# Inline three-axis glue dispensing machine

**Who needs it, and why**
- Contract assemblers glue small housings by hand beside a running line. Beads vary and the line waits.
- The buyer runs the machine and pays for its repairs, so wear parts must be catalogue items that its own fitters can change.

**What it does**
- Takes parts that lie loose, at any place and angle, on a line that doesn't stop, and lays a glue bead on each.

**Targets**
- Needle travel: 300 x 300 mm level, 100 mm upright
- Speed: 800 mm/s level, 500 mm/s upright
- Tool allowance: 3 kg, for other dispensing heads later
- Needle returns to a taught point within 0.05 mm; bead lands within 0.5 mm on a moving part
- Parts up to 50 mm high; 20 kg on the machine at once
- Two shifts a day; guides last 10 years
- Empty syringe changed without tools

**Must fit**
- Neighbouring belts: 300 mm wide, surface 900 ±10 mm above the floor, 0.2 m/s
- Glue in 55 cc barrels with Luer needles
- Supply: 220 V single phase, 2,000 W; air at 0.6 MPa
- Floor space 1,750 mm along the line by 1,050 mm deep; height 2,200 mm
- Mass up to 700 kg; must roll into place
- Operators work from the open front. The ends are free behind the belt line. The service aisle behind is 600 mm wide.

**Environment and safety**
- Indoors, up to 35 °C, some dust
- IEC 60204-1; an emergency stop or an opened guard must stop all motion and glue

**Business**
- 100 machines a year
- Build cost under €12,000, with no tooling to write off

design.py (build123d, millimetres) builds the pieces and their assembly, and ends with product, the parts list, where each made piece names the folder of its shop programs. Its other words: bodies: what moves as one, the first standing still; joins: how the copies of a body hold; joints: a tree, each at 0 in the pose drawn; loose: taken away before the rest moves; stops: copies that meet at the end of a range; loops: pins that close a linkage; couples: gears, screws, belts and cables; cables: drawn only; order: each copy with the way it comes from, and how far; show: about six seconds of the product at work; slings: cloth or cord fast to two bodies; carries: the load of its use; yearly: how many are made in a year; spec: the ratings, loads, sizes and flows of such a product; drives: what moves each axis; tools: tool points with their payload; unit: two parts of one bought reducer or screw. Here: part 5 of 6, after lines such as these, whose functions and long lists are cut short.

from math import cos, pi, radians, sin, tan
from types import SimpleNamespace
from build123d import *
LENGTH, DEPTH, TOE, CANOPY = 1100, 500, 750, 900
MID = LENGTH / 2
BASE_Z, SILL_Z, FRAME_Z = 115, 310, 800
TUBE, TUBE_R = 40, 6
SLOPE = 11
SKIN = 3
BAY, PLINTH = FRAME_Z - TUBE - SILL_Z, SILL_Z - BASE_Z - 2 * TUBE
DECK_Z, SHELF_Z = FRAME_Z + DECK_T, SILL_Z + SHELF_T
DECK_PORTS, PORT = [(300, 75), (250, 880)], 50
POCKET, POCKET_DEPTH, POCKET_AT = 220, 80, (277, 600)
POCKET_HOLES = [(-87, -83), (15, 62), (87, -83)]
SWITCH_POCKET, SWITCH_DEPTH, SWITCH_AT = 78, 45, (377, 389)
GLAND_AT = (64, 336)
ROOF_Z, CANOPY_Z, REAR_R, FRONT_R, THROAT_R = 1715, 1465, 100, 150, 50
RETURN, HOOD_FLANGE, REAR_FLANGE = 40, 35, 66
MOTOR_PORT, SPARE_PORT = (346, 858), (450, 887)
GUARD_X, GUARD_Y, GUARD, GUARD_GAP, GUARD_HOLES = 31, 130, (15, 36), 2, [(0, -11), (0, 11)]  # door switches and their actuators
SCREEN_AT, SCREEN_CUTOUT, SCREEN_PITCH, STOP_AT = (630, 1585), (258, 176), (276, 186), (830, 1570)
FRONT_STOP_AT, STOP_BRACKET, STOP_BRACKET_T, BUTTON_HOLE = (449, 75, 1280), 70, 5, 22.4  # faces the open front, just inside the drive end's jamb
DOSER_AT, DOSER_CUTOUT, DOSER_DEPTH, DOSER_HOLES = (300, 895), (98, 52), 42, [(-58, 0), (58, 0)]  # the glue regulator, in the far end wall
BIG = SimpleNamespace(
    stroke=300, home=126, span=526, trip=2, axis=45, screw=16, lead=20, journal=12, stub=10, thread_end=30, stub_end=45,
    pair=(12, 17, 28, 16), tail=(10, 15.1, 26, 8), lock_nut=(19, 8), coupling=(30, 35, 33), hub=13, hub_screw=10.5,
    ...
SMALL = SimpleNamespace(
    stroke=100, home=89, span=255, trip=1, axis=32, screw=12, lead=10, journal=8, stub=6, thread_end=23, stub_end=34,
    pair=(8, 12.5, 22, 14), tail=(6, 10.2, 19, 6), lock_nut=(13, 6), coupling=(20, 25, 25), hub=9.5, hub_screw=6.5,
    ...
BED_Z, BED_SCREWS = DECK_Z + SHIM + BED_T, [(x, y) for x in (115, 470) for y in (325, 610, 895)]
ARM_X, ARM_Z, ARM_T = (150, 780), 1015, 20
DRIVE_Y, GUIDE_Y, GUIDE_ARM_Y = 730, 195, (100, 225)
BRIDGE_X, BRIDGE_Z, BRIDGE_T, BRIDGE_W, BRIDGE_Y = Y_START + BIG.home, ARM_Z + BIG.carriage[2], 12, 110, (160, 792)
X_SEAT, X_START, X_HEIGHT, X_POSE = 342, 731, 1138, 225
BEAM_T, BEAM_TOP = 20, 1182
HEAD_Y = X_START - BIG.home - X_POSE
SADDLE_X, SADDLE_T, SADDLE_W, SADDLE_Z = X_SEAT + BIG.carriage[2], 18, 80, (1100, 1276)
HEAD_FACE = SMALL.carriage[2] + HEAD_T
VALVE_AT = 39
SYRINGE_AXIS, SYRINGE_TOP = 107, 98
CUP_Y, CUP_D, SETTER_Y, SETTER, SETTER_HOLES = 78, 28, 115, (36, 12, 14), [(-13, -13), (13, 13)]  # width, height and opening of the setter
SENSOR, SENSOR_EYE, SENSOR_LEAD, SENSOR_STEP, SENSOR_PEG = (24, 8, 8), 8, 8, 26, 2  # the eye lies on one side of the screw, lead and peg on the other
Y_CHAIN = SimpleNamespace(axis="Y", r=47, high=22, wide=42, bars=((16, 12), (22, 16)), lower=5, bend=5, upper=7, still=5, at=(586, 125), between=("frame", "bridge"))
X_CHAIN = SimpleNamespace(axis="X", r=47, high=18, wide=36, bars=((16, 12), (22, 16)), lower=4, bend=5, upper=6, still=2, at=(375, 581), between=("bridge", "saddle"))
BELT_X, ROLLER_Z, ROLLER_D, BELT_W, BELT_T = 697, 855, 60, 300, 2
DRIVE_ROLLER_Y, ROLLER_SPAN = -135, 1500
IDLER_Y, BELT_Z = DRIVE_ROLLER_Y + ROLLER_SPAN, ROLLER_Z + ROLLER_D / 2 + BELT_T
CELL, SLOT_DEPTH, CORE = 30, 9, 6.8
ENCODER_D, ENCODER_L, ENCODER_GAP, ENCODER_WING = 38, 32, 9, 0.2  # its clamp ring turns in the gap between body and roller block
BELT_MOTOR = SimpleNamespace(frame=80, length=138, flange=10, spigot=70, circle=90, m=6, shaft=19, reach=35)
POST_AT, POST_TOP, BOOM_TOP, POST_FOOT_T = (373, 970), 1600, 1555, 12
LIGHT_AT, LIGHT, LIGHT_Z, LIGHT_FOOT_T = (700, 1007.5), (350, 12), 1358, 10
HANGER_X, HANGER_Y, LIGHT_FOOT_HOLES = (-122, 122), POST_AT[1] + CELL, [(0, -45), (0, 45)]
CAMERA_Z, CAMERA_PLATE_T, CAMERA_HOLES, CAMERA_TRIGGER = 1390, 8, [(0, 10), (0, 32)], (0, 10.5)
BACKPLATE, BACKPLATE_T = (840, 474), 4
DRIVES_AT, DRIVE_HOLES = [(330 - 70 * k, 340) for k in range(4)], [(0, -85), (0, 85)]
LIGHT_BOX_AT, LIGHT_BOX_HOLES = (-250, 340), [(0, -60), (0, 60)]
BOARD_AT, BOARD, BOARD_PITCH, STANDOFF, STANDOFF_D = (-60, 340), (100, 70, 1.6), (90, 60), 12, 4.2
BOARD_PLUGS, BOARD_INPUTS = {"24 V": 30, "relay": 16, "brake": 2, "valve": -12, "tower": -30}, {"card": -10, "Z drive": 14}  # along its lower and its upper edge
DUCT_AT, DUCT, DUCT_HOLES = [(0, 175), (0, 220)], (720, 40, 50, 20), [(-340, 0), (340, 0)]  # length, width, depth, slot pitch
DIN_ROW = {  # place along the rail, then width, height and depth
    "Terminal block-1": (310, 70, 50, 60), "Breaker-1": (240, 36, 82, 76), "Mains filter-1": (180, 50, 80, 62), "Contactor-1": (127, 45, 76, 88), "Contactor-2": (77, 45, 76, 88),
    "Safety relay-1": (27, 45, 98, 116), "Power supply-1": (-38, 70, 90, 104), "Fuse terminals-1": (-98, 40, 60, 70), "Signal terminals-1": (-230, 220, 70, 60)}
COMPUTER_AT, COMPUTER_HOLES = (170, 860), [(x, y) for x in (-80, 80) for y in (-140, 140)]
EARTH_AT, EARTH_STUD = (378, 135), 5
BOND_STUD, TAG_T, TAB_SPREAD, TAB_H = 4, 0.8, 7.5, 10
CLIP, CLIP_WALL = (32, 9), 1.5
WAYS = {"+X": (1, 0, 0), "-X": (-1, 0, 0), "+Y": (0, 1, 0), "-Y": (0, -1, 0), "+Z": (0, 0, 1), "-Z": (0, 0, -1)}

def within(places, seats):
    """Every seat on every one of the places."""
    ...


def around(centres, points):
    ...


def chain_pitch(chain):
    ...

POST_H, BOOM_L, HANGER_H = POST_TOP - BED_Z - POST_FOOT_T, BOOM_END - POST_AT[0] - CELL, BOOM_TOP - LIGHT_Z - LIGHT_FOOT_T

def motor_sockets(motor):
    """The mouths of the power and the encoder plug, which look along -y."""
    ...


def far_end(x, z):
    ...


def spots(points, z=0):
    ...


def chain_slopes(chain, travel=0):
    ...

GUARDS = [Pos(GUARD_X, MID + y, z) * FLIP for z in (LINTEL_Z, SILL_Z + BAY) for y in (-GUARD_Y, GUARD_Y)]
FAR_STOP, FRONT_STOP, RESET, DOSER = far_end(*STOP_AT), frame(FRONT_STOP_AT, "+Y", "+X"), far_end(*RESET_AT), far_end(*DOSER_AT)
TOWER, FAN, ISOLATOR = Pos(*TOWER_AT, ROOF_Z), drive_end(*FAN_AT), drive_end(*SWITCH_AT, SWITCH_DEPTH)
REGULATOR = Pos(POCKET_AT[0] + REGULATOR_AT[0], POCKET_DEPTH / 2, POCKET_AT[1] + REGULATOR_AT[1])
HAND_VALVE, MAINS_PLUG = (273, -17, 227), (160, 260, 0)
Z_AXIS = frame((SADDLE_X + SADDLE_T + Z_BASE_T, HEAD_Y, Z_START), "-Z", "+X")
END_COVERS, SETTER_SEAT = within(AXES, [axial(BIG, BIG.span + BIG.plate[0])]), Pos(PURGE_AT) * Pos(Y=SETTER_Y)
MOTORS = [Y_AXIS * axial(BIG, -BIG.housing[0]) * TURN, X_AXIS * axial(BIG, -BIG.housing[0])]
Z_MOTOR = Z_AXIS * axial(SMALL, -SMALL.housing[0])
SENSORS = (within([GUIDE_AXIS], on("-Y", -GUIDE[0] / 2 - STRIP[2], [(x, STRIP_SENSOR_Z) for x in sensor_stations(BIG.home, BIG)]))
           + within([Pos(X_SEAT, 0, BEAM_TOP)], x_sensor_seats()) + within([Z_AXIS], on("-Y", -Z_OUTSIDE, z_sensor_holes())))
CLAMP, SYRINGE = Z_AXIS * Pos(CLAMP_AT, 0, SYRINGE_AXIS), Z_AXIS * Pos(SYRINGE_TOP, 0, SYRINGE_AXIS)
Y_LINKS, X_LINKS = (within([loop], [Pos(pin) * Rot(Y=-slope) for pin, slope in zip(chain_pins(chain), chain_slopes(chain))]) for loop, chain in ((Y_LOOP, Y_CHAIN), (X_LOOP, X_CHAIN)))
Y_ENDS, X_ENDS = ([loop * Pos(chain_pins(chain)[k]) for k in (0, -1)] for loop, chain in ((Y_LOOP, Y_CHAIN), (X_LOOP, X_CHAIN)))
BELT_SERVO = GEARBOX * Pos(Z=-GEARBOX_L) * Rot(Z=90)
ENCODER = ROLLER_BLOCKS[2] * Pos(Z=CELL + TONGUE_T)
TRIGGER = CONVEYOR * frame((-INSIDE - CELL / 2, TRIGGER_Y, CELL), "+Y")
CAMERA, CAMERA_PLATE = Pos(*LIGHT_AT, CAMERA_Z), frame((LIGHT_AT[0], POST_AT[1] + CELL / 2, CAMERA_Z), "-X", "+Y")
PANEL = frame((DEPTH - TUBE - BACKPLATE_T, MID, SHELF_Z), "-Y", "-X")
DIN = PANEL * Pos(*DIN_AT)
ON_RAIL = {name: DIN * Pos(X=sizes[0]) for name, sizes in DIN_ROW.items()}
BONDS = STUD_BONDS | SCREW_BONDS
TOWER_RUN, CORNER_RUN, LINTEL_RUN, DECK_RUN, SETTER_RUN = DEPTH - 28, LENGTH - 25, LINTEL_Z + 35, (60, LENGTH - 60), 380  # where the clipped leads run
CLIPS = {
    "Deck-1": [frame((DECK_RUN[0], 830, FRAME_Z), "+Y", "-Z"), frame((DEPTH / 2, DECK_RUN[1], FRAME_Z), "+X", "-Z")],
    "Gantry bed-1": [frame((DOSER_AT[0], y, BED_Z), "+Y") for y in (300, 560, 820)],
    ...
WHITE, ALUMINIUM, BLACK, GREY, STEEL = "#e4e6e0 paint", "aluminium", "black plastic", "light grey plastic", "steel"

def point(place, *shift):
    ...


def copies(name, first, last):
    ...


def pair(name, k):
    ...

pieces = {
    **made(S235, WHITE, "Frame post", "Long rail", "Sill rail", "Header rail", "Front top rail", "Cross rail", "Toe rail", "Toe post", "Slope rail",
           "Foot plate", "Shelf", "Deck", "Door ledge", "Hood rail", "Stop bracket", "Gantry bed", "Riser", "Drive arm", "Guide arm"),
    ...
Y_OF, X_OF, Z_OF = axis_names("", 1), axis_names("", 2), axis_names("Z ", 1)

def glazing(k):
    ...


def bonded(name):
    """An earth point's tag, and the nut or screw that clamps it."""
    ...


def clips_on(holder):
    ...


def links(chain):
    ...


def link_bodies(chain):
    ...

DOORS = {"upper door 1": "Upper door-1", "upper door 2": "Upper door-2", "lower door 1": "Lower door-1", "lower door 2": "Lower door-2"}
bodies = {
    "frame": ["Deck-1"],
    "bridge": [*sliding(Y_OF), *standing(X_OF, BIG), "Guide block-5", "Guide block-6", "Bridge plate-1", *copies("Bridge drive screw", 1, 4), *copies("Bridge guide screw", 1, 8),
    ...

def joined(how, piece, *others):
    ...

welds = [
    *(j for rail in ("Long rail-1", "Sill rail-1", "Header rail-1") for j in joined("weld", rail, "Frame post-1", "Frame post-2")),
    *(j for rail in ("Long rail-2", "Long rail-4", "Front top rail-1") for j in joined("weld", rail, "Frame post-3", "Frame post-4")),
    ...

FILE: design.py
joins = [
    *welds,
    *(j for of, base in ((Y_OF, "Drive arm-1"), (X_OF, "Bridge beam-1"), (Z_OF, "Z base-1")) for j in [
        *joined("press", *of("ball screw"), *of("tail bearing inner")),
        *joined("clamp", *of("coupling"), *of("ball screw"), *of("servo rotor")), *joined("press", base, *of("dowel", 4)),
        *([bumper, *of(holder), "glue"] for bumper, holder in zip(of("bumper", 2), ("bearing cap", "end plate")))]),
    *(j for k in range(1, 5) for j in joined("press", f"Riser-{k}", *pair("Riser dowel", k))),
    *(j for k in (1, 2) for j in [*joined("press", f"Nut carrier-{k}", *pair("Carrier dowel", k)), *joined("press", f"Support block-{k}", f"Block dowel-{k}")]),
    *joined("press", "Bridge plate-1", *copies("Beam dowel", 1, 2)), *joined("press", "Saddle-1", *copies("Saddle dowel", 1, 2)),
    *(j for k in range(1, 5) for j in joined("press", f"Door handle-{k}", *pair("Handle cap", k))),
    *joined("rests", "Purge bracket-1", "Purge cup-1"), *joined("glue", "Hood jamb-1", "Tie mount-1"),
    *joined("press", "Drive roller-1", "Roller bearing inner-1", "Roller bearing inner-4"),
    *joined("press", "Idler roller-1", "Roller bearing inner-2", "Roller bearing inner-3"),
    *joined("press", "Gearbox plate-1", "Plate dowel-1", "Plate dowel-2"),
    *joined("clamp", "Gearbox input-1", "Belt servo rotor-1"), *joined("clamp", "Encoder hub-1", "Idler roller-1"),
    *joined("clamp", "Syringe-1", "Clamp cap-1"),
    # Both come off by hand: the adapter seals on an O-ring and locks by its bayonet, the needle's taper by the Luer lock's thread
    *joined("press", "Syringe-1", "Syringe adapter-1", "Needle-1"),
    *joined("press", "Syringe-1", "Syringe piston-1"),  # its lip grips the bore, and it sinks only as the glue is used
    # Only one half of a hook-and-loop tape is stuck on, so the bellows pull off for greasing
    *joined("glue", "Front bellows-1", "End plate-1", "Nut carrier-1"), *joined("glue", "Rear bellows-1", "Bearing housing-1", "Nut carrier-1"),
    *joined("press", "Backplate-1", *copies("Standoff", 1, 4), "Earth stud-1"),
    *([f"Bond stud-{k}", sheet, "press"] for k, sheet in enumerate([*DOORS.values(), "Hood wrap-1", "Hood wrap-1"], 1)),
    *(j for holder in CLIPS for j in joined("glue", holder, *clips_on(holder))),
    *([name, "DIN rail-1", "snap"] for name in DIN_ROW),
]


# ---------------------------------------------------------------- order of assembly
# Base, hood and doors are coated between their last weld and their first fitting, and cables are laid as the work goes on
def put(way, travel, *sets):
    """One step for each copy or list of copies, all from the same side."""
    return [{"put": [names] if isinstance(names, str) else names, "from": WAYS[way], "travel": travel} for names in sets]


def lead(names, *path):
    """A step with several straight moves, from the place outward."""
    return {"put": [names] if isinstance(names, str) else names, "path": path}


def group(name, first, *steps):
    return {"group": name, "steps": [{"put": [first] if isinstance(first, str) else first}, *steps]}


def opposite(way):
    return "+-"[way[0] == "+"] + way[1]


def axis_steps(name, of, size, along, up):
    """Builds one axis on its base: guide, carrier, screw, fixed end, tail end and motor."""
    back, down = opposite(along), opposite(up)
    rear_bumper, front_bumper = of("bumper", 2)
    return [
        *put(up, 60, of("guide rail"), of("rail screw", len(size.rail_holes))), *put(along, size.span, *of("guide block", 2)),
        *put(up, 80, of("nut carrier"), of("carrier screw", 8)),
        *put(back, 760, of("ball screw") + of("ball nut"), of("stop plate")), *put(back, 25, of("flange screw", 4)),
        group(f"{name} housing", of("bearing housing"), *put(along, 30, of("fixed bearing inner") + of("fixed bearing outer"), of("bearing cap"), of("cap screw", 4), rear_bumper)),
        group(f"{name} tail", of("end plate"), *put(back, 10, front_bumper)),
        *put(back, 200, f"@{name} housing"), *put(along, 60, of("tail bearing inner") + of("tail bearing outer"), f"@{name} tail"),
        *put(down, 40, of("dowel", 4), of("housing screw", 6)),
        *put(back, 160, of("lock nut"), of("coupling"), of("servo stator") + of("servo rotor"), of("motor screw", 4)),
        *([*put(along, 20, of("end cover"), of("end cover screw", 4)), *put(up, 20, of("carrier dowel", 2))] if size is BIG else [])]


def riser_steps(*numbers):
    """Each riser gets its two dowels, and is set under its arm."""
    return [step for k in numbers for foot, top in [pair("Riser dowel", k)]
            for step in [group(f"riser {k}", f"Riser-{k}", *put("-Z", 20, foot), *put("+Z", 20, top)), *put("-Z", 40, f"@riser {k}")]]


def pane_steps(k, pane, way):
    _, washers, nuts = glazing(k)
    return [lead(pane, [120 * v for v in WAYS[way]], (150, 0, -800)), *put(way, 40, washers, nuts)]


def door_steps(k):
    """The upper doors are hung before the hood goes on, and the lower ones before the deck."""
    body, upper, edge = list(DOORS)[k - 1], k < 3, "-Y" if k % 2 else "+Y"
    panes, out = (pane_steps(k, f"Door window-{k}", "+X"), (CANOPY, 0, 0)) if upper else ([], (0, 0, BAY + 80))
    return [*put("-Z", 30, f"Door catch-{k}", pair("Catch screw", k), f"Door switch-{k}", pair("Door switch screw", k)),
            group(body, DOORS[body], *put("+X", 40, [f"Door strike-{k}", *glazing(k)[0] * upper]), *put(edge, 20, f"Bond stud-{k}"),
                  *(lead(name, [-20 * v for v in WAYS[edge]], (30, 0, 0)) for name in bonded(body)),
                  *put("+X", 30, f"Door transponder-{k}"), lead(pair("Transponder screw", k), (0, 0, -20), (30, 0, 0)),
                  *panes, *put("-X", 30, f"Door handle-{k}", pair("Handle screw", k), pair("Handle cap", k))),
            *put("-X", 60, f"Pivot washer-{k}", f"@{body}"),
            lead(f"Foot pivot screw-{k}", (0, 0, 20), (50, 0, 0), out), lead(f"Head pivot screw-{k}", (0, 0, -120), (50, 0, 0), out)]


def t_nuts(*numbers):
    return [f"T-nut-{k}" for k in numbers]


base_steps = [
    {"put": ["Long rail-2"]}, *put("-Y", 60, "Frame post-3"), *put("+Y", 60, "Frame post-4"),
    *put("-X", 60, copies("Cross rail", 1, 2) + copies("Cross rail", 7, 9), copies("Frame post", 1, 2), "Long rail-1"),
    *put("+X", 60, copies("Toe rail", 1, 5), copies("Toe post", 1, 2), "Long rail-3"),
    *put("-Z", 40, copies("Foot plate", 1, 4)),
    *put("+Z", 700, "Floor plate-1", ["Sill rail-1", "Long rail-4"], copies("Cross rail", 3, 4) + copies("Cross rail", 10, 12), "Shelf-1", ["Header rail-1", "Front top rail-1"], copies("Cross rail", 5, 6),
         copies("Slope rail", 1, 2), "Toe nose-1"),
    {"put": ["Slope panel-1"], "from": [sin(radians(SLOPE)), 0, cos(radians(SLOPE))], "travel": 60},
    *put("+X", 60, "Toe panel-1", "Knee panel-1"), *put("-X", 60, "Rear plinth-1"),
    group("service panel", "Service panel-1", *put("+Y", 100, "Air pocket-1", copies("Pocket cheek", 1, 2), "Switch pocket-1")),
    *put("-Y", 120, "@service panel", "End plinth-1", "Toe cheek-1"), *put("+Y", 60, "Vent panel-1", "End plinth-2", "Toe cheek-2"),
    *(step for k in range(1, 5) for step in [
        group(f"foot {k}", [f"Levelling foot-{k}", f"Foot pad-{k}"], *put("+Z", 70, f"Foot lock nut-{k}")),
        *put("-Z", 70, f"@foot {k}", [f"Castor fork-{k}", f"Castor wheel-{k}"])]),
    *put("-Z", 25, copies("Castor screw", 1, 16)),
    *put("+Y", 50, ["Fan frame-1", "Fan impeller-1"], "Isolator-1"),
    *put("-Y", 100, "Fan guard-1", copies("Fan screw", 1, 4), ["Isolator plate-1", "Isolator knob-1"], copies("Isolator screw", 1, 2), "Mains gland-1", copies("Small grommet", 2, 4)),
    lead("Panel nut-2", (0, 70, 0), (0, 0, BAY + 80)), *(lead(copies("Fan nut", k, k + 1), (0, 10, 0), (side, 0, 0), (0, 70, 0), (0, 0, BAY + 80)) for k, side in ((1, -14), (3, 14))),
    group("air set", ["Filter regulator-1", "Filter bowl-1", "Drain cock-1", "Regulator ring-1", "Gauge dial-1"], *put("-X", 20, "Slide valve-1", "Air elbow-1"), *put("+X", 20, "Air fitting-1")),
    *put("-Y", 100, "@air set", copies("Regulator screw", 1, 2)), lead(copies("Regulator nut", 1, 2), (0, 30, 0), (0, 0, BAY)),
    group("backplate", "Backplate-1", *put("+X", 20, [*copies("Standoff", 1, 4), "Earth stud-1"]),
          *put("-X", 160, [*copies("Servo drive", 1, 4), "Light controller-1", *copies("Wiring duct", 1, 2), "DIN rail-1", "Interface board-1", "Earth lock washer-1"], "Earth nut-1",
               copies("Gear screw", 1, 19), copies("Board screw", 1, 4), list(DIN_ROW))),
    lead("@backplate", (-20, 0, 0), (0, 0, BAY + 80)), *put("-X", 30, copies("Backplate screw", 1, 3)),
    *put("+Z", BAY + 80, copies("Backplate screw", 4, 5), "Computer-1", copies("Computer screw", 1, 4), *bonded("shelf 0"), *bonded("shelf 1"), *bonded("shelf 2")),
    *door_steps(3), *door_steps(4), group("deck", "Deck-1", *put("-Z", 20, clips_on("Deck-1"))),
    *put("+Z", 60, "@deck", copies("Deck screw", 1, 8), copies("Deck grommet", 1, 2), *bonded("deck 0"), *bonded("deck 1"), *bonded("deck 2")),
]
gantry_steps = [
    group("gantry", "Drive arm-1", *riser_steps(3, 4), *put("+Z", 40, copies("Riser screw", 5, 8)),
          *axis_steps("Y", Y_OF, BIG, "+X", "+Z"), *put("+Z", 90, "Front bellows-1", "Rear bellows-1"),
          *put("-Z", 40, "Gantry bed-1", copies("Riser foot screw", 5, 8)), *put("+Z", 20, clips_on("Gantry bed-1")),
          group("guide arm", "Guide arm-1", *riser_steps(1, 2), *put("+Z", 40, copies("Riser screw", 1, 4), "Guide beam-1"), *put("-Z", 40, copies("Guide screw", 1, 4), clips_on("Guide arm-1")),
                *put("+Z", 40, "Guide rail-3", copies("Rail screw", 17, 24)), *put("+X", BIG.span, "Guide block-5", "Guide block-6", "Guide cap-1", copies("Guide cap screw", 1, 2)),
                *put("-Y", 30, "Sensor strip-1", copies("Strip screw", 1, 4), copies("Axis sensor", 1, 3), copies("Sensor screw", 1, 3))),
          *put("+Z", 40, "@guide arm"), *put("-Z", 40, copies("Riser foot screw", 1, 4)),
          *put("+Z", 40, "Bridge plate-1", copies("Bridge drive screw", 1, 4), copies("Bridge guide screw", 1, 8), copies("Beam dowel", 1, 2), "Chain arm-1", copies("Chain arm screw", 1, 2)),
          *put("-Y", 80, "Sensor flag-1", copies("Flag screw", 1, 2), links(Y_CHAIN) + copies("Y chain end", 1, 2) + copies("Y cable clamp", 1, 2)), *put("+Z", 20, copies("Y chain screw", 1, 4)),
          group("X axis", "Bridge beam-1", *axis_steps("X", X_OF, BIG, "-Y", "+X"),
                *put("+X", 90, "Cover strip-1", copies("Cover screw, thread lock", 1, 4), "Saddle-1", copies("Saddle screw", 1, 4), copies("Saddle dowel", 1, 2)),
                group("chain tray", "Chain tray-1", *put("-Z", 20, copies("Axis sensor", 4, 6), copies("Sensor screw", 4, 6))),
                *put("+Z", 80, "Sensor flag-2", copies("Flag screw", 3, 4), "@chain tray", ["Cover screw, thread lock-5", "Cover screw, thread lock-8"])),
          *put("+Z", 60, "@X axis"), *put("-Z", 40, copies("Beam screw", 1, 4)), *put("-X", 40, "Bridge duct-1", copies("Duct screw", 1, 2)),
          group("Z axis", "Z base-1", *axis_steps("Z", Z_OF, SMALL, "-Z", "+X"),
                *put("+Y", 20, "Z side cover-2", copies("Z cover screw", 4, 6)),
                *put("-Y", 20, "Z side cover-1", copies("Z cover screw", 1, 3), copies("Axis sensor", 7, 9), copies("Sensor screw", 7, 9)),
                *put("+X", 40, "Head plate-1", copies("Head screw", 1, 4), "Glue valve-1", copies("Valve screw", 1, 2)), *put("-Y", 20, "Sensor flag-3", copies("Flag screw", 5, 6)),
                group("holder", "Adjuster plate-1", *put("+X", 20, "Syringe clamp-1"), *put("-X", 20, copies("Head screw", 5, 6))),
                *put("+X", 50, "@holder", copies("Adjuster screw", 1, 4))),
          *put("+X", 40, "@Z axis"), *put("-X", 40, copies("Z mount screw", 1, 4)),
          *put("-X", 40, "Chain bracket-1"), *put("+Z", 20, copies("Bracket screw, thread lock", 1, 2)), *put("-X", 90, links(X_CHAIN) + copies("X chain end", 1, 2) + copies("X cable clamp", 1, 2)),
          *put("+Z", 15, copies("X chain screw", 1, 4), copies("Cover screw, thread lock", 6, 7)), *put("+Z", 20, *bonded("gantry"), *bonded("bridge"), *bonded("saddle"))),
    *put("+Z", 60, copies("Bed shim", 1, 6), "@gantry", copies("Bed screw", 1, 6)),
]
conveyor_steps = [
    group("conveyor", "Side rail-1", *put("+Y", ROLLER_SPAN, t_nuts(7, 8), t_nuts(13, 14), t_nuts(15, 16), t_nuts(5, 6, 17)),
          *put("+X", 40, copies("Cross member", 1, 8)), *put("-X", 50, copies("Member screw", 1, 16)), *put("+Z", 30, "Slider bed-1", copies("Slider screw", 1, 16)),
          group("rear idler block", "Roller block-3", *put("-Y", 30, "Jack nut-2", "Jack screw-2")),
          *put("-X", 50, "@rear idler block", "Housing angle-1", copies("Tongue screw", 5, 8)), *put("-Y", 40, "Coupling housing-1"), *put("+Y", 25, copies("Angle screw", 1, 4)),
          *(group(roller, f"{roller}-1", *put("+X", 30, [f"Roller bearing inner-{front}", f"Roller bearing outer-{front}"]),
                  *put("-X", 70, [f"Roller bearing inner-{back}", f"Roller bearing outer-{back}"]), *key)
            for roller, front, back, key in (("Drive roller", 1, 4, put("+Z", 20, "Key-2")), ("Idler roller", 2, 3, []))),
          *put("+X", 360, "@Drive roller", "@Idler roller", "Belt-1"),
          group("front rail", "Side rail-2", *put("+Y", ROLLER_SPAN, t_nuts(1, 2), t_nuts(9, 10), t_nuts(11, 12), t_nuts(3, 4))),
          group("front idler block", "Roller block-2", *put("-Y", 30, "Jack nut-1", "Jack screw-1")),
          *put("+X", 50, "@front rail", copies("Member screw", 17, 32), "Roller block-1", "@front idler block", copies("Tongue screw", 1, 4)),
          group("gearbox", [f"Gearbox {name}-1" for name in ("front", "ring", "rear", "output", "input")], *put("+Z", 40, "Key-1"),
                *put("+X", 60, "Gearbox plate-1", copies("Gearbox screw", 1, 4), copies("Plate dowel", 1, 2), "Roller coupling-1")),
          *put("-X", 80, "@gearbox"), *put("-X", 150, copies("Plate screw", 1, 4)),
          *put("-X", 150, ["Belt servo stator-1", "Belt servo rotor-1"], copies("Belt motor screw", 1, 4), ["Belt encoder-1", "Encoder hub-1"], copies("Encoder screw", 1, 2)),
          *put("+Z", 40, "Part sensor-1", "Part sensor screw-1", "Housing plug-1"), *put("-Y", 20, "Housing plug-2"), *put("-Z", 20, "Housing plug-3"),
          *put("-X", 30, copies("Rear support", 1, 2), copies("Support screw", 5, 8), *bonded("conveyor")), *put("-Z", 60, copies("Support bar", 1, 2)), *put("-X", 30, copies("Bar screw", 9, 16)),
          *put("+X", 30, copies("Front support", 1, 2), copies("Support screw", 1, 4), copies("Bar screw", 1, 8), copies("Level nut", 1, 4), copies("Level screw", 1, 4)),
          *put("-X", 50, copies("Support block", 1, 2), copies("Block screw", 1, 8)), *put("-Z", 20, copies("Block dowel", 1, 2))),
    lead("@conveyor", (0, 0, 12), (450, 0, 0)), *put("+Z", 60, copies("Block foot screw", 1, 4)),
    group("purge station", "Purge bracket-1", *put("+Z", 30, "Needle setter-1", copies("Setter screw", 1, 2))),
    *put("+X", 350, "@purge station"), lead(copies("Purge screw", 1, 2), (0, 20, 0), (350, 0, 0)), *put("+Z", 30, "Purge cup-1"),
]
vision_steps = [
    group("camera frame", "Camera post-1", *put("-Z", 40, "Post foot-1", copies("Core screw", 1, 2)), *put("+Z", 150, t_nuts(28, 29, 38, 39), t_nuts(30, 31, 36, 37)),
          *put("+X", BOOM_L + 20, "Camera boom-1", t_nuts(24, 25, 32, 33), t_nuts(26, 27, 34, 35), t_nuts(18, 19), t_nuts(22, 23), t_nuts(20, 21)),
          *put("-Y", 30, "Gusset-1", copies("Gusset screw", 1, 8)), *put("+Y", 30, "Gusset-2", copies("Gusset screw", 9, 16)),
          *put("-X", 50, clips_on("Camera post-1")), *put("+Z", 60, clips_on("Camera boom-1")),
          group("camera", "Camera plate-1", *put("+Y", 30, "Camera-1"), *put("-Y", 20, copies("Camera screw", 1, 2)), *put("-Z", 20, "Lens-1")),
          *put("+Y", 50, "@camera", copies("Camera plate screw", 1, 2), copies("Light hanger", 1, 2), copies("Hanger washer", 1, 4), copies("Hanger screw", 1, 4)),
          *put("-Z", 40, copies("Light foot", 1, 2), copies("Core screw", 3, 4), "Panel light-1"), *put("+Z", 30, copies("Light screw", 1, 4))),
    *put("+Z", 60, "@camera frame", copies("Post screw", 1, 4)),
]
hood_steps = [
    group("hood", "Hood wrap-1", *put("-Z", 20, copies("Bond stud", 5, 6)), *put("+X", 40, copies("Door ledge", 1, 2)), *put("+Y", LENGTH, copies("Hood rail", 1, 4)),
          *put("-Y", 60, "Hood drive end-1"), *put("+Y", 60, "Hood far end-1", "Hood jamb-1"), *put("-Y", 60, "Hood jamb-2"),
          lead("Stop bracket-1", (0, 60, 0), (CANOPY, 0, 0)), *put("+X", 20, "Tie mount-1"), *put("+Y", 40, glazing(3)[0]), *put("-Y", 40, glazing(4)[0]),
          *(lead(list(both), (0, 0, 20), (CANOPY, 0, 0)) for both in zip(bonded("hood 1"), bonded("hood 2"))),
          lead(clips_on("Hood wrap-1"), (100, 0, 0), (0, -60, 0), (0, 0, -800)), lead(clips_on("Hood drive end-1"), (0, 60, 0), (0, 0, -820)),
          *pane_steps(3, "End window-1", "+Y"), *pane_steps(4, "End window-2", "-Y"),
          *put("-Y", 20, ["Hood grommet-1", "Small grommet-1"]),
          *put("+Z", 30, ["Tower base-1", "Tower knuckle screw-1", "Tower green tier-1", "Tower collar-1", "Tower red tier-1", "Tower cap-1"]), *put("-Z", 20, "Panel nut-1"),
          *put("+Y", 60, ["Touch screen-1", "Stop button-1", "Reset button-1", "Glue regulator-1"], copies("Screen screw", 1, 4), copies("Glue regulator screw", 1, 2)),
          *put("-Y", 60, copies("Button nut", 1, 2)), *put("+X", 60, "Stop button-2"), lead("Button nut-3", (-60, 0, 0), (0, 0, -500)), *door_steps(1), *door_steps(2)),
    lead("@hood", (0, 0, 100), (-30, 0, 0), (0, 0, 700)), lead(copies("Hood screw", 1, 3), (0, 0, 115), (CANOPY, 0, 0)),
    *(lead([f"Hood screw-{k}", f"Hood screw-{k + 2}"], (0, 0, 115), (0, side * RETURN, 0), (CANOPY, 0, 0)) for k, side in ((4, 1), (5, -1))),
    group("syringe", "Syringe-1", *put("+Z", 50, "Syringe piston-1"), *put("-Z", 20, "Needle-1")), *put("+X", 50, "@syringe", "Clamp cap-1", copies("Clamp screw", 1, 2)),
    {**lead("Syringe adapter-1", (0, 0, 15), (80, 0, 0)), "turn": {"at": point(SYRINGE), "axis": WAYS["+Z"], "angle": 90}}, *put("+Z", 40, ["Keyboard-1", "Mouse-1"]),
    *put("-Y", 150, ["Hand valve-1", "Mains plug-1"]),  # the valve hangs by its push-in collets in the air hose, and the plug is moulded on its cord
]


# ---------------------------------------------------------------- cables and air lines
# A lead of several cores is one line, and its plugs and lugs are not drawn
MAINS_WIRE, DC_WIRE, EARTH_WIRE, DATA = "#6b3a22 plastic", "#1f4fa0 plastic", "#8fb020 plastic", "grey plastic"
PANEL_X, PLUG_DEPTH = point(PANEL)[0], STANDOFF - BACKPLATE_T + 5
POWER_DUCT, SIGNAL_DUCT = (SHELF_Z + z for _, z in DUCT_AT)
BELT_DRIVE, X_DRIVE, Z_DRIVE, Y_DRIVE = DRIVES = within([PANEL], spots(DRIVES_AT, 140))
COMPUTER_FACE, UNDER_DECK, OVER_DECK, CLIPPED = COMPUTER_AT[0] + 110, FRAME_Z - TUBE, BED_Z + 45, CLIP_WALL + CLIP[1] / 2
OVER_BOOM = BOOM_TOP + CLIPPED


def run(d, *spots, body="frame", bend=5):
    """Points along straight legs on one body; each corner is rounded to so many diameters where its legs have the room."""
    spots = [Vector(spot) for spot in spots]
    legs = [b - a for a, b in zip(spots, spots[1:])]
    rooms = [leg.length * (0.96 if leg is legs[0] or leg is legs[-1] else 0.48) for leg in legs]
    marks = [(spots[0], legs[0])]
    for k, (before, after) in enumerate(zip(legs, legs[1:])):
        back = min(bend * d * tan(radians(before.get_angle(after)) / 2) + d, *rooms[k:k + 2])
        marks += [(spots[k + 1] - before.normalized() * back, before), (spots[k + 1] + after.normalized() * back, after)]
    return [[body, [round(v, 2) for v in spot], [round(v, 3) for v in way.normalized()]] for spot, way in [*marks, (spots[-1], legs[-1])]]


def cable(d, through, finish="black rubber"):
    return {"d": d, "finish": finish, "through": through}


def wire(d, *spots, finish="black rubber", **how):
    return cable(d, run(d, *spots, **how), finish)


def carried(chain, places, lane):
    """Points in the middle of each link; a lane is measured across the chain and toward the inside of its loop."""
    return [[body, point(place, chain_pitch(chain) / 2, *lane), [round(v, 3) for v in place.x_axis.direction]] for body, place in zip(link_bodies(chain), places)]


def duct_slot(x):
    """The middle of the nearest slot in the backplate's ducts."""
    return (x // DUCT[3] + 0.5) * DUCT[3]


def terminal(name, side, depth, level):
    """From a terminal on top of a rail unit up into a duct."""
    x, y, z = point(DIN, duct_slot(DIN_ROW[name][0] - side), DIN_ROW[name][2] / 2, depth)
    return [(x, y, z), (x, y, level)]


def board_terminal(name, level):
    along, edge = BOARD_AT[0] + BOARD_PLUGS[name], BOARD_AT[1] - BOARD[1] / 2
    x, y, z = point(PANEL, duct_slot(along), edge - 45, PLUG_DEPTH + BOARD_PLUGS[name] / 5)
    return [point(PANEL, along, edge, PLUG_DEPTH), point(PANEL, along, edge - 15, PLUG_DEPTH), (x, y, z), (x, y, level)]


def board_input(name, level):
    """Down from that level into a plug on the board's upper edge."""
    x, y, z = point(PANEL, BOARD_AT[0] + BOARD_INPUTS[name], BOARD_AT[1] + BOARD[1] / 2, PLUG_DEPTH)
    return [(x, y, level), (x, y, z)]


def drive_plug(drive, kind, reach):
    """From one of a drive's plugs straight out."""
    at = {"mains": (-12, -60), "motor": (-12, -18), "encoder": (10, 50), "brake": (10, 30), "command": (10, 12)}[kind]
    return [point(drive, *at, 0), point(drive, *at, reach)]


def computer_plug(y, z=SHELF_Z + 50):
    return [(COMPUTER_FACE, y, z), (COMPUTER_FACE + 45, y, z)]


def port(k, across, along):
    return DECK_PORTS[k][0] + across, DECK_PORTS[k][1] + along


def below(lane, z):
    """The last corners under a deck port; at the drive end they lead over the air pocket."""
    x, y = lane
    return [(x, y, z)] if y > MID else [(x, y + 60, z), (x, y + 60, UNDER_DECK), (x, y, UNDER_DECK)]


def from_drive(drive, kind, lane):
    """From a drive's plug to the foot of a lane through the deck."""
    plug, (x, y, z) = drive_plug(drive, kind, 80 + 10 * DRIVES.index(drive) + 30 * (drive is Y_DRIVE))
    rest = below(lane, z)
    return [plug, (x, y, z), (x, rest[0][1], z), *rest]


def from_duct(start, lane):
    """From a terminal along its duct, and out of the end to the foot of a lane through the deck."""
    x, _, z = start[-1]
    return [*start, (x, lane[1] + 60, z), *below(lane, z)]


def signal_input(k):
    return terminal("Signal terminals-1", 16 * k - 100, 19 + 4 * (k % 6), SIGNAL_DUCT - 10 + 2 * k)


def to_bridge(d, start, lane):
    """Up to the guide arm and through the Y chain; gives the points, and the spot where the cable leaves the chain."""
    entry = point(Y_ENDS[0], -70, *lane)
    return run(d, *start, (*start[-1][:2], entry[2]), entry, point(Y_ENDS[0], -10, *lane)) + carried(Y_CHAIN, Y_LINKS, lane), point(Y_ENDS[1], -10, lane[0], -lane[1])


def to_saddle(d, start, lane):
    """On over the chain tray and through the X chain."""
    points, (x, y, z) = to_bridge(d, start, lane)
    lane = (lane[0] + 6, lane[1])
    entry, back = point(X_ENDS[0], -10, *lane), x - 66 - lane[1]
    points += run(d, (x, y, z), (back, y, z), (back, y, entry[2]), (entry[0], y, entry[2]), entry, body="bridge") + carried(X_CHAIN, X_LINKS, lane)
    return points, point(X_ENDS[1], -10, lane[0], -lane[1])


def x_motor_cable(d, kind, across, socket):
    points, (x, y, z) = to_bridge(d, from_drive(X_DRIVE, kind, port(0, -across, 4)), (across, -3.5))
    plug, inside = point(MOTORS[1], *socket), X_SEAT - BEAM_T - 25 + across
    return cable(d, points + run(d, (x, y, z), (inside, y, z), (inside, BRIDGE_Y[1], z), (inside, *plug[1:]), plug, body="bridge"))


def z_motor_cable(d, start, lane, socket):
    points, (x, y, z) = to_saddle(d, start, lane)
    plug, turn = point(Z_MOTOR, *socket), HEAD_Y - 40 - lane[1]
    return cable(d, points + run(d, (x, y, z), (x, turn, z), (x, turn, z + 60), (x + 15, *plug[1:]), plug, body="saddle"))


def y_sensor_lead(k):
    (x, y, z), lane, level = point(SENSORS[k], -SENSOR_LEAD, -SENSOR[1] / 2, SENSOR[2] / 2), port(0, -12 + 4 * k, 13), ARM_Z + 3 + 4 * k
    return wire(3, *from_duct(signal_input(k), lane), (*lane, level), (lane[0], y, level), (x, y, level), (x, y, z))


def x_sensor_lead(k):
    across = 8 + 3.4 * k
    points, (x, y, z) = to_bridge(3, from_duct(signal_input(3 + k), port(0, -across, -3)), (across, 3.5))
    end, inside = point(SENSORS[3 + k], -SENSOR_LEAD, -SENSOR[1] / 2, SENSOR[2] / 2), X_SEAT - BEAM_T - 24 + 4 * k
    return cable(3, points + run(3, (x, y, z), (inside, y, z), (inside, end[1], z), (inside, *end[1:]), end, body="bridge"))


def z_sensor_lead(k):
    across = -13 + 3.5 * k
    points, (x, y, z) = to_saddle(3, from_duct(signal_input(6 + k), port(0, -across, -3)), (across, 3.5))
    end = point(SENSORS[6 + k], -SENSOR_LEAD, -SENSOR[1] / 2, SENSOR[2] / 2)
    side, drop = end[1] - 4 * k, end[0] - 14 - 4 * k
    return cable(3, points + run(3, (x, y, z), (x, side, z), (drop, side, z), (drop, *end[1:]), end, body="saddle"))


def to_valve(d, start, lane, k):
    """Through both chains, then in a free loop that follows the head's stroke."""
    points, (x, y, z) = to_saddle(d, start, lane)
    end, side = point(Z_AXIS, VALVE_AT + 10 * (k - 1), -8, HEAD_FACE + 9), HEAD_Y - 52 - 6 * k
    points += run(d, (x, y, z), (x, side, z), (SADDLE_X + 8, side, z), (SADDLE_X + 8, side, z + 30), body="saddle")
    return cable(d, points + run(d, (end[0], side, z + 30 + SMALL.stroke / 2), (end[0], side, end[2]), end, body="head"))


def y_motor_cable(d, kind, along, socket):
    (x, y, z), lane, beside = point(MOTORS[0], *socket), port(1, -12, along), DRIVE_Y + 75
    return wire(d, *from_drive(Y_DRIVE, kind, lane), (*lane, OVER_DECK), (x, beside, OVER_DECK), (x, beside, z + 38), (x, y, z + 38), (x, y, z))


def belt_motor_cable(d, kind, side, socket):
    (x, y, z), lane, hole = point(BELT_SERVO, *socket), port(0, side, -12), MOTOR_PORT[0] + side
    return wire(d, *from_drive(BELT_DRIVE, kind, lane), (*lane, z), (hole, 12, z), (hole, y + 36 - side, z), (x, y + 36 - side, z), (x, y, z))


def up_post(start, side, reach):
    """Up through the far port and the clips behind the camera post, over its top, and out along the boom."""
    x, y, top = POST_AT[0] - CELL - CLIPPED, POST_AT[1] + side, POST_TOP + 35
    return [*start, (*start[-1][:2], OVER_DECK), (x, y, OVER_DECK), (x, y, top), (x + 95, y, top), (x + 140, y, OVER_BOOM), (reach, y, OVER_BOOM)]


def from_computer(y, lane):
    return [*computer_plug(y), (COMPUTER_FACE + 45, y, SIGNAL_DUCT), (*lane, UNDER_DECK)]


def jumper(d, first, second, depth, level, finish):
    return wire(d, *terminal(*first, depth, level), *terminal(*second, depth, level)[::-1], finish=finish)


def drive_feed(k):
    start, (plug, out) = terminal("Contactor-2", 10, 10 + 7 * k, POWER_DUCT + 5), drive_plug(DRIVES[k], "mains", 32)
    (x, _, z), y = start[-1], plug[1]
    return wire(5, *start, (x, y, z), (out[0], y, z), out, plug, finish=MAINS_WIRE)


def drive_command(k):
    (plug, (x, y, z)), (end, out) = drive_plug(DRIVES[k], "command", 55), computer_plug(COMPUTER_AT[1] - 60 - 16 * k, SHELF_Z + 20 + 14 * k)
    return wire(6, plug, (x, y, z), (x, y, end[2]), (out[0], y + 120, end[2]), out, end, finish=DATA)


def brake_command():
    (plug, (x, y, _)), (over, end) = drive_plug(Z_DRIVE, "brake", 22), board_input("Z drive", UNDER_DECK - 10)
    return wire(3, plug, (x, y, plug[2]), (x, y, over[2]), (x, *over[1:]), over, end, finish=DATA)


def guard_lead(k, side):
    """From one of a door switch's two sockets inward."""
    x, y, z = point(GUARDS[k], GUARD[0] / 2, -5 * side, 9)
    return [(x, y, z), (DECK_RUN[0], y, z)]


def up_corner(depth, lane, side):
    """From the safety relay through the far port, and up the hood's rear corner."""
    corner = (SKIN + CLIPPED, CORNER_RUN + side)
    return [*from_duct(terminal("Safety relay-1", 10, depth, SIGNAL_DUCT + 12), lane), (*lane, OVER_DECK), (*corner, OVER_DECK), (*corner, LINTEL_RUN)]


def up_jamb(start, lane, side, top):
    """Through the near port, and up the drive end wall behind its jamb."""
    wall = (TOWER_RUN + side, SKIN + CLIPPED)
    return [*from_duct(start, lane), (*lane, DECK_Z + 28), (*wall, DECK_Z + 28), (*wall, top)]


def along_bed(side):
    """From a port of the glue regulator through the clips on the bed."""
    x, y, z = point(DOSER, -side, -15, -DOSER_DEPTH)
    return [(x, y, z), (x, y - 55, z), (x, y - 130, BED_Z + CLIPPED), (x, 250, BED_Z + CLIPPED)]


def glue_hose(side, lane, k):
    """From the glue regulator to the valve's k-th connection."""
    return to_valve(4, [*along_bed(side), (DOSER_AT[0] + 34 + side, GUIDE_ARM_Y[0] - 16, BED_Z + CLIPPED)], (lane, -3.5), k)


def tab(name, side, reach=22):
    """From one tab of an earth tag straight out."""
    return [point(BONDS[name], side * TAB_SPREAD, 0, TAB_H + step) for step in (0, reach)]


def door_bond(door, post, side):
    """Leaves the door beside its pivot line, in a loop that lets it swing."""
    return cable(4, run(4, *tab(door, side, 15), body=door) + run(4, *tab(post, 1, 60)[::-1]), EARTH_WIRE)


def chain_bonds(lane):
    """From the gantry to the bridge and on to the saddle, so that no ball guide has to carry a fault current."""
    foot, top = tab("gantry", 1, 15)
    first = run(3, foot, top, point(Y_ENDS[0], -70, *lane), point(Y_ENDS[0], -10, *lane)) + carried(Y_CHAIN, Y_LINKS, lane)
    (x, y, z), (end, over) = point(Y_ENDS[1], -10, lane[0], -lane[1]), tab("bridge", -1, 15)
    first += run(3, (x, y, z), (x - 70, y, z), (x - 70, y, over[2]), (over[0], y, over[2]), over, end, body="bridge")
    lane = (lane[0] + 6, lane[1])
    foot, top = tab("bridge", 1, 15)
    entry = point(X_ENDS[0], -10, *lane)
    second = run(3, foot, top, (entry[0], top[1] + 30, top[2]), point(X_ENDS[0], -150, *lane), entry, body="bridge") + carried(X_CHAIN, X_LINKS, lane)
    (x, y, z), (end, over) = point(X_ENDS[1], -10, lane[0], -lane[1]), tab("saddle", -1)
    second += run(3, (x, y, z), (x, y - 25, z), (x, y - 25, over[2]), over, end, body="saddle")
    return [cable(3, first, EARTH_WIRE), cable(3, second, EARTH_WIRE)]


POWER, FEEDBACK, HANGING = 0, 1, 30
ISOLATOR_BACK = SWITCH_DEPTH + SKIN + 55
AIR_IN, AIR_OUT, AIR_HOLE = point(REGULATOR, -95, -20, 0), point(REGULATOR, 34, 0, 0), around([POCKET_AT], POCKET_HOLES)[2]
EARTH, GUARD_RUN, UNDER_ARM = point(PANEL, *EARTH_AT, 7), guard_lead(1, 1)[0][1], ARM_Z - ARM_T - CLIPPED
# Rails
#   220 V, 9 A: plug, isolator, C16 breaker and filter to the terminals, on 3 x 1.5 mm2; they feed the computer and the 24 V supply.
#   220 V for the drives: terminals, then both contactors in series, on 3 x 1.5 mm2 to each drive.
#     Every mains terminal behind the lower doors is finger-safe (IP20), as IEC 60204-1 asks of doors that open without a key.
#   24 V, 6.3 A (3.9 A used): power supply to six fuses. Signal terminals with all sensors 1 A, safety relay with contactor coils and door switches 2 A,
#     interface board 2 A, light controller 2.5 A, touch screen 1 A, fan 0.5 A.
#   24 V safe, 0.4 A: from the interface board through a contact of the safety relay and back, for the Z brake and the glue valve only.
#   Earth: cord to the backplate's stud and the earth terminals; from there to frame and deck, and on to hood, doors, conveyor, gantry, bridge and saddle.
# Loads
#   Y and X motors (2.8 A, 8.4 A peak), Z motor (1.1 A, 3.3 A peak), belt motor (4.8 A, 14.4 A peak): each has its own 15 A drive,
#     a shielded power cable and an encoder cable. X's pass the Y chain, Z's both chains, bent at 8.4 diameters or more. The motion card commands the drives.
#   Z brake (0.3 A): a low-side switch on the interface board, worked by the Z drive's own brake output.
#   Glue valve (0.1 A), tower lamps and buzzer: low-side switches on the board, worked by the motion card. The tower stays live in a stop.
#   Nine home and limit sensors, needle setter, part sensor and belt encoder: a lead each to the motion card's signal terminals.
#   Camera: PoE cable from the computer, and a trigger lead from the motion card, which latches the belt encoder at each shot. Light: its controller.
#   Touch screen: a video and USB cable from the computer, and a 24 V lead. Fan: 24 V, always on.
#   Two stop buttons and four door switches, each on two channels: safety relay, which drops both contactors and the safe rail, so that Z brakes and the glue stops.
#     It reports to the motion card, and stays off until the reset button is pressed.
cables = [
    # mains
    wire(9, point(Pos(MAINS_PLUG), 0, 0, 12), (124, MAINS_PLUG[1], 12), (124, 60, 12), (55, -45, 150), (40, -62, 258), (GLAND_AT[0], -62, GLAND_AT[1]),
         (GLAND_AT[0], 170, GLAND_AT[1]), (SWITCH_AT[0] - 15, 170, SWITCH_AT[1] - 15), (SWITCH_AT[0] - 15, ISOLATOR_BACK, SWITCH_AT[1] - 15), bend=HANGING),
    wire(6, (SWITCH_AT[0] + 15, ISOLATOR_BACK, SWITCH_AT[1] + 15), (SWITCH_AT[0] + 15, 140, SWITCH_AT[1] + 15), (PANEL_X - 38, 140, POWER_DUCT + 12),
         *terminal("Breaker-1", -10, 38, POWER_DUCT + 12)[::-1], finish=MAINS_WIRE),
    wire(4, (SWITCH_AT[0] + 22, ISOLATOR_BACK, SWITCH_AT[1]), (SWITCH_AT[0] + 22, EARTH[1], SWITCH_AT[1]), (*EARTH[:2], SWITCH_AT[1]), (*EARTH[:2], EARTH[2] - 2.5), finish=EARTH_WIRE),

    wire(4, (*EARTH[:2], EARTH[2] + 2.5), (*EARTH[:2], POWER_DUCT), *terminal("Terminal block-1", -20, 9, POWER_DUCT)[::-1], finish=EARTH_WIRE),
    jumper(6, ("Breaker-1", 10), ("Mains filter-1", 10), 38, POWER_DUCT + 12, MAINS_WIRE),
    jumper(6, ("Mains filter-1", -10), ("Terminal block-1", 20), 28, POWER_DUCT + 12, MAINS_WIRE),
    jumper(6, ("Terminal block-1", 20), ("Contactor-1", 10), 18, POWER_DUCT + 12, MAINS_WIRE),
    jumper(6, ("Contactor-1", -10), ("Contactor-2", -10), 28, POWER_DUCT + 12, MAINS_WIRE),
    jumper(5, ("Terminal block-1", 0), ("Power supply-1", -20), 10, POWER_DUCT + 12, MAINS_WIRE),
    *(drive_feed(k) for k in range(4)),
    wire(6, *terminal("Terminal block-1", 0, 34, POWER_DUCT + 5), (PANEL_X - 34, 975, POWER_DUCT + 5), (PANEL_X - 34, 975, SHELF_Z + 50), computer_plug(975)[0]),
    # earth bonds
    wire(4, (EARTH[0], EARTH[1] - 2.5, EARTH[2]), *tab("shelf 0", 1, EARTH_AT[1] - TAB_H)[::-1], finish=EARTH_WIRE),
    wire(4, *from_duct(terminal("Terminal block-1", -20, 22, POWER_DUCT), port(0, -14, -10)), (*port(0, -14, -10), tab("deck 0", 1)[1][2]), *tab("deck 0", 1)[::-1], finish=EARTH_WIRE),
    wire(4, *tab("deck 0", -1, ARM_Z - DECK_Z + 22), *tab("gantry", -1)[::-1], finish=EARTH_WIRE),
    wire(4, *tab("deck 1", -1, 22 + SKIN), *tab("hood 1", -1)[::-1], finish=EARTH_WIRE),
    wire(4, *tab("deck 2", 1, 42), *tab("conveyor", 1, 55)[::-1], finish=EARTH_WIRE),
    *(door_bond(f"{row} door {k}", f"{post} {k}", side) for row, post in (("upper", "hood"), ("lower", "shelf")) for k, side in ((1, -1), (2, 1))),
    *chain_bonds((4.5, 3.5)),
    # 24 V and the stop circuit
    jumper(3, ("Safety relay-1", 10), ("Signal terminals-1", -60), 16, POWER_DUCT - 2, DC_WIRE),
    jumper(4, ("Power supply-1", 20), ("Fuse terminals-1", -15), 36, POWER_DUCT - 6, DC_WIRE),
    jumper(3, ("Fuse terminals-1", -15), ("Safety relay-1", 10), 22, POWER_DUCT - 6, DC_WIRE),
    jumper(3, ("Fuse terminals-1", -9), ("Signal terminals-1", -100), 9, POWER_DUCT - 6, DC_WIRE),
    jumper(3, ("Safety relay-1", -10), ("Contactor-1", 10), 46, POWER_DUCT - 2, DC_WIRE),
    jumper(3, ("Safety relay-1", -10), ("Contactor-2", -10), 41, POWER_DUCT - 6, DC_WIRE),
    wire(3, *terminal("Fuse terminals-1", -3, 17, SIGNAL_DUCT - 13), *board_terminal("24 V", SIGNAL_DUCT - 13)[::-1], finish=DC_WIRE),
    wire(3, *terminal("Safety relay-1", -10, 14, SIGNAL_DUCT - 8), *board_terminal("relay", SIGNAL_DUCT - 8)[::-1], finish=DC_WIRE),
    wire(4, *terminal("Fuse terminals-1", 15, 10, SIGNAL_DUCT), point(PANEL, LIGHT_BOX_AT[0], DUCT_AT[1][1], 10), point(PANEL, LIGHT_BOX_AT[0], LIGHT_BOX_AT[1] - 52, 10), finish=DC_WIRE),
    *(wire(2, *terminal("Fuse terminals-1", 3, core, POWER_DUCT + 8), (PANEL_X - core, 160 - core, POWER_DUCT + 8), point(FAN, core, 40, core - 160), point(FAN, core, 40, -SKIN - 38), finish=colour)
      for core, colour in ((44, "red plastic"), (47, BLACK))),
    wire(3, *up_post(from_duct(terminal("Fuse terminals-1", 9, 16, SIGNAL_DUCT + 12), port(1, 14, 2)), 4.5, SCREEN_AT[0] + 40), point(far_end(*SCREEN_AT), -40, 0, -34), finish=DC_WIRE),
    wire(5, *up_post(from_duct(terminal("Safety relay-1", 10, 38, SIGNAL_DUCT + 12), port(1, -4, 14)), 0, STOP_AT[0]), point(FAR_STOP, 0, 0, -45)),
    wire(4, *up_jamb(terminal("Safety relay-1", -10, 30, SIGNAL_DUCT + 12), port(0, 18, -4), -8, FRONT_STOP_AT[2] - 190), point(FRONT_STOP, 0, -80, -90), point(FRONT_STOP, 0, 0, -90), point(FRONT_STOP, 0, 0, -45)),
    wire(3, *up_corner(21, port(1, -16, 7), 6), (70, CORNER_RUN + 6, LINTEL_RUN), point(RESET, 60, 0, -90), point(RESET, 0, 0, -90), point(RESET, 0, 0, -45)),
    *(wire(3, *guard_lead(k, 1), *guard_lead(k + 1, -1)[::-1]) for k in (0, 2)),
    wire(3, *up_corner(32, port(1, -12, 11), 0), (SKIN + CLIPPED, GUARD_RUN, LINTEL_RUN), (DECK_RUN[0], GUARD_RUN, LINTEL_RUN), *guard_lead(1, 1)[::-1]),
    wire(3, *guard_lead(3, 1), (DECK_RUN[0], GUARD_RUN, FRAME_Z - CLIPPED), (*DECK_RUN, FRAME_Z - CLIPPED), (PANEL_X - 27, DECK_RUN[1], FRAME_Z - CLIPPED),
         (PANEL_X - 27, DECK_RUN[1], SIGNAL_DUCT + 12), *terminal("Safety relay-1", 10, 27, SIGNAL_DUCT + 12)[::-1]),
    # motion card
    *(drive_command(k) for k in range(4)),
    wire(8, computer_plug(830, SHELF_Z + 85)[0], point(ON_RAIL["Signal terminals-1"], -50, -10, DIN_ROW["Signal terminals-1"][3]), finish=DATA),
    wire(5, *terminal("Signal terminals-1", -80, PLUG_DEPTH, UNDER_DECK), *board_input("card", UNDER_DECK), finish=DATA),
    # motors, encoders and the brake
    y_motor_cable(6, "motor", -8, motor_sockets(BIG.motor)[POWER]), y_motor_cable(5, "encoder", 1, motor_sockets(BIG.motor)[FEEDBACK]),
    x_motor_cable(6, "motor", 13, motor_sockets(BIG.motor)[POWER]), x_motor_cable(5, "encoder", 7, motor_sockets(BIG.motor)[FEEDBACK]),
    z_motor_cable(6, from_drive(Z_DRIVE, "motor", port(0, 4.5, 4)), (-4.5, -3.5), motor_sockets(SMALL.motor)[POWER]),
    z_motor_cable(5, from_drive(Z_DRIVE, "encoder", port(0, -1.5, 4)), (1.5, -3.5), motor_sockets(SMALL.motor)[FEEDBACK]),
    z_motor_cable(3, from_duct(board_terminal("brake", SIGNAL_DUCT + 2), port(0, 2.5, -3)), (-2.5, 3.5), Vector(motor_sockets(SMALL.motor)[POWER]) + (5, 0, 0)),
    brake_command(),
    belt_motor_cable(7, "motor", 5, motor_sockets(BELT_MOTOR)[POWER]), belt_motor_cable(6, "encoder", -5, motor_sockets(BELT_MOTOR)[FEEDBACK]),
    # sensors, valve, tower and vision
    *(lead_of(k) for lead_of in (y_sensor_lead, x_sensor_lead, z_sensor_lead) for k in range(3)),
    wire(3, *from_duct(signal_input(9), port(1, 4, 14)), (*port(1, 4, 14), BELT_Z + 10), (*port(1, 4, 144), BELT_Z + 10), point(TRIGGER, 24, 10, 12)),
    wire(4, *from_duct(signal_input(10), port(1, 11, 11)), (*port(1, 11, 11), ROLLER_Z), (*port(1, 11, 163), ROLLER_Z), (DEPTH + 5, DECK_PORTS[1][1] + 163, ROLLER_Z),
         (DEPTH + 5, LENGTH + 70, ROLLER_Z), *(point(ENCODER, x, 0, ENCODER_GAP + ENCODER_L / 2) for x in (125, ENCODER_D / 2))),
    to_valve(3, from_duct(board_terminal("valve", SIGNAL_DUCT - 3), port(0, -1, -3)), (1, 3.5), 0),
    wire(3, *from_duct(signal_input(11), port(0, 0, 13)), (*port(0, 0, 13), UNDER_ARM), (SETTER_RUN, port(0, 0, 13)[1], UNDER_ARM), (SETTER_RUN, GUIDE_ARM_Y[1] + 25, UNDER_ARM),
         point(SETTER_SEAT, -60, 0, SETTER[1] / 2), point(SETTER_SEAT, -SETTER[0] / 2, 0, SETTER[1] / 2)),
    wire(4, *up_jamb(board_terminal("tower", SIGNAL_DUCT + 7), port(0, 14, -10), 0, ROOF_Z - 70), point(TOWER, 0, 0, -70), point(TOWER, 0, 0, 18)),
    wire(3, *up_post(from_duct(signal_input(12), port(1, 13, -7)), -10, LIGHT_AT[0] - 55), point(CAMERA, *CAMERA_TRIGGER, OVER_BOOM - CAMERA_Z), point(CAMERA, *CAMERA_TRIGGER, 54)),
    wire(5, *up_post(from_computer(870, port(1, 5, -4)), -5.5, LIGHT_AT[0] - 40), (*LIGHT_AT, OVER_BOOM), point(CAMERA, 0, 0, 54)),
    wire(7, *up_post(from_computer(900, port(1, 0, 5)), 10, SCREEN_AT[0]), point(far_end(*SCREEN_AT), 0, 0, -34)),
    wire(4, *up_post([point(PANEL, *LIGHT_BOX_AT, 90), point(PANEL, *LIGHT_BOX_AT, 130), (*port(1, 5, -13), SHELF_Z + LIGHT_BOX_AT[1])], -13.7, LIGHT_AT[0] + HANGER_X[0] - 25),
         (LIGHT_AT[0] + HANGER_X[0], POST_AT[1] - 38, OVER_BOOM), (LIGHT_AT[0] + HANGER_X[0], POST_AT[1] - 38, LIGHT_Z)),
    # air: shop supply, hand valve, filter-regulator, glue regulator, glue valve, syringe
    wire(8, AIR_IN, (AIR_IN[0], -17, AIR_IN[2]), (210, -17, 560), (241, -17, 469), (284, -17, 363), point(Pos(HAND_VALVE), 0, 0, 60), point(Pos(HAND_VALVE), 0, 0, 28), bend=HANGING),
    wire(8, point(Pos(HAND_VALVE), 0, 0, -28), point(Pos(HAND_VALVE), 0, 0, -50), (247, -17, 105), (220, 120, 4), (220, 420, 4), bend=HANGING),
    wire(6, AIR_OUT, (AIR_OUT[0] + 50, *AIR_OUT[1:]), (392, -25, 651), (338, -25, 586), (272, -25, 505), (AIR_HOLE[0] - 35, -25, 478), (AIR_HOLE[0], 20, AIR_HOLE[1]), (AIR_HOLE[0], 125, AIR_HOLE[1]),
         (AIR_HOLE[0], 125, UNDER_DECK - 50), (*port(0, 8, 14), UNDER_DECK), (*port(0, 8, 14), OVER_DECK), (*port(0, 0, 90), OVER_DECK), *along_bed(-8)[::-1]),
    glue_hose(1, -10, 1),  # pressure
    glue_hose(7, -14.5, 2),  # suck-back, from the regulator's ejector to the valve's third port
    wire(4, point(Z_AXIS, VALVE_AT, 0, HEAD_FACE + 22), point(Z_AXIS, VALVE_AT, 0, SYRINGE_AXIS), point(SYRINGE, -18, 0, 0), body="head"),
]


def hinge(name, parent, body, at, way, **more):
    return {"name": name, "type": "hinge", "on": parent, "moves": body, "at": at, "axis": WAYS[way], **more}


def thrust(size, torque):
    """Newtons at the nut for a motor torque in N m, at 90% efficiency."""
    return round(0.9 * radians(360) * 1000 * torque / size.lead)


def chain_bends(chain, travel=0):
    """The angle at each moving link's pivot."""
    slopes = chain_slopes(chain, travel)
    return {body: slopes[k] - slopes[k - 1] for k, body in enumerate(link_bodies(chain)) if k >= chain.still}


def chain_hinges(chain, places, way):
    names, bends = link_bodies(chain), chain_bends(chain)
    return [hinge(body, names[k - 1], body, point(places[k]), way, limp=True, range=[round(-0.8 - bends[body], 1), round(180 / chain.bend + 0.8 - bends[body], 1)])
            for k, body in enumerate(names) if k >= chain.still]


def work_cycle(stations, tick=0.1):
    """Straight moves from station to station, in which the cable chains roll along; their end links follow the brackets."""
    steps, start = [], dict.fromkeys(("Y", "X", "Z", "belt"), 0)
    for seconds, *goal in stations:
        count = round(seconds / tick)
        for k in range(1, count + 1):
            move = {axis: round(a + (b - a) * k / count, 2) for (axis, a), b in zip(start.items(), goal)}
            for chain in (Y_CHAIN, X_CHAIN):
                drawn, now = chain_bends(chain), chain_bends(chain, move[chain.axis])
                move.update({body: round(now[body] - drawn[body], 2) for body in list(now)[1:-1]})
            steps.append({"move": move, "seconds": tick, "steady": True})
        start = dict(zip(start, goal))
    return steps


DOOR_SWING = (112, 112, 115, 115)
product = {
    "name": "Inline three-axis glue dispensing machine",
    "yearly": 100,
    "pieces": pieces,
    "bodies": bodies,
    "joins": joins,
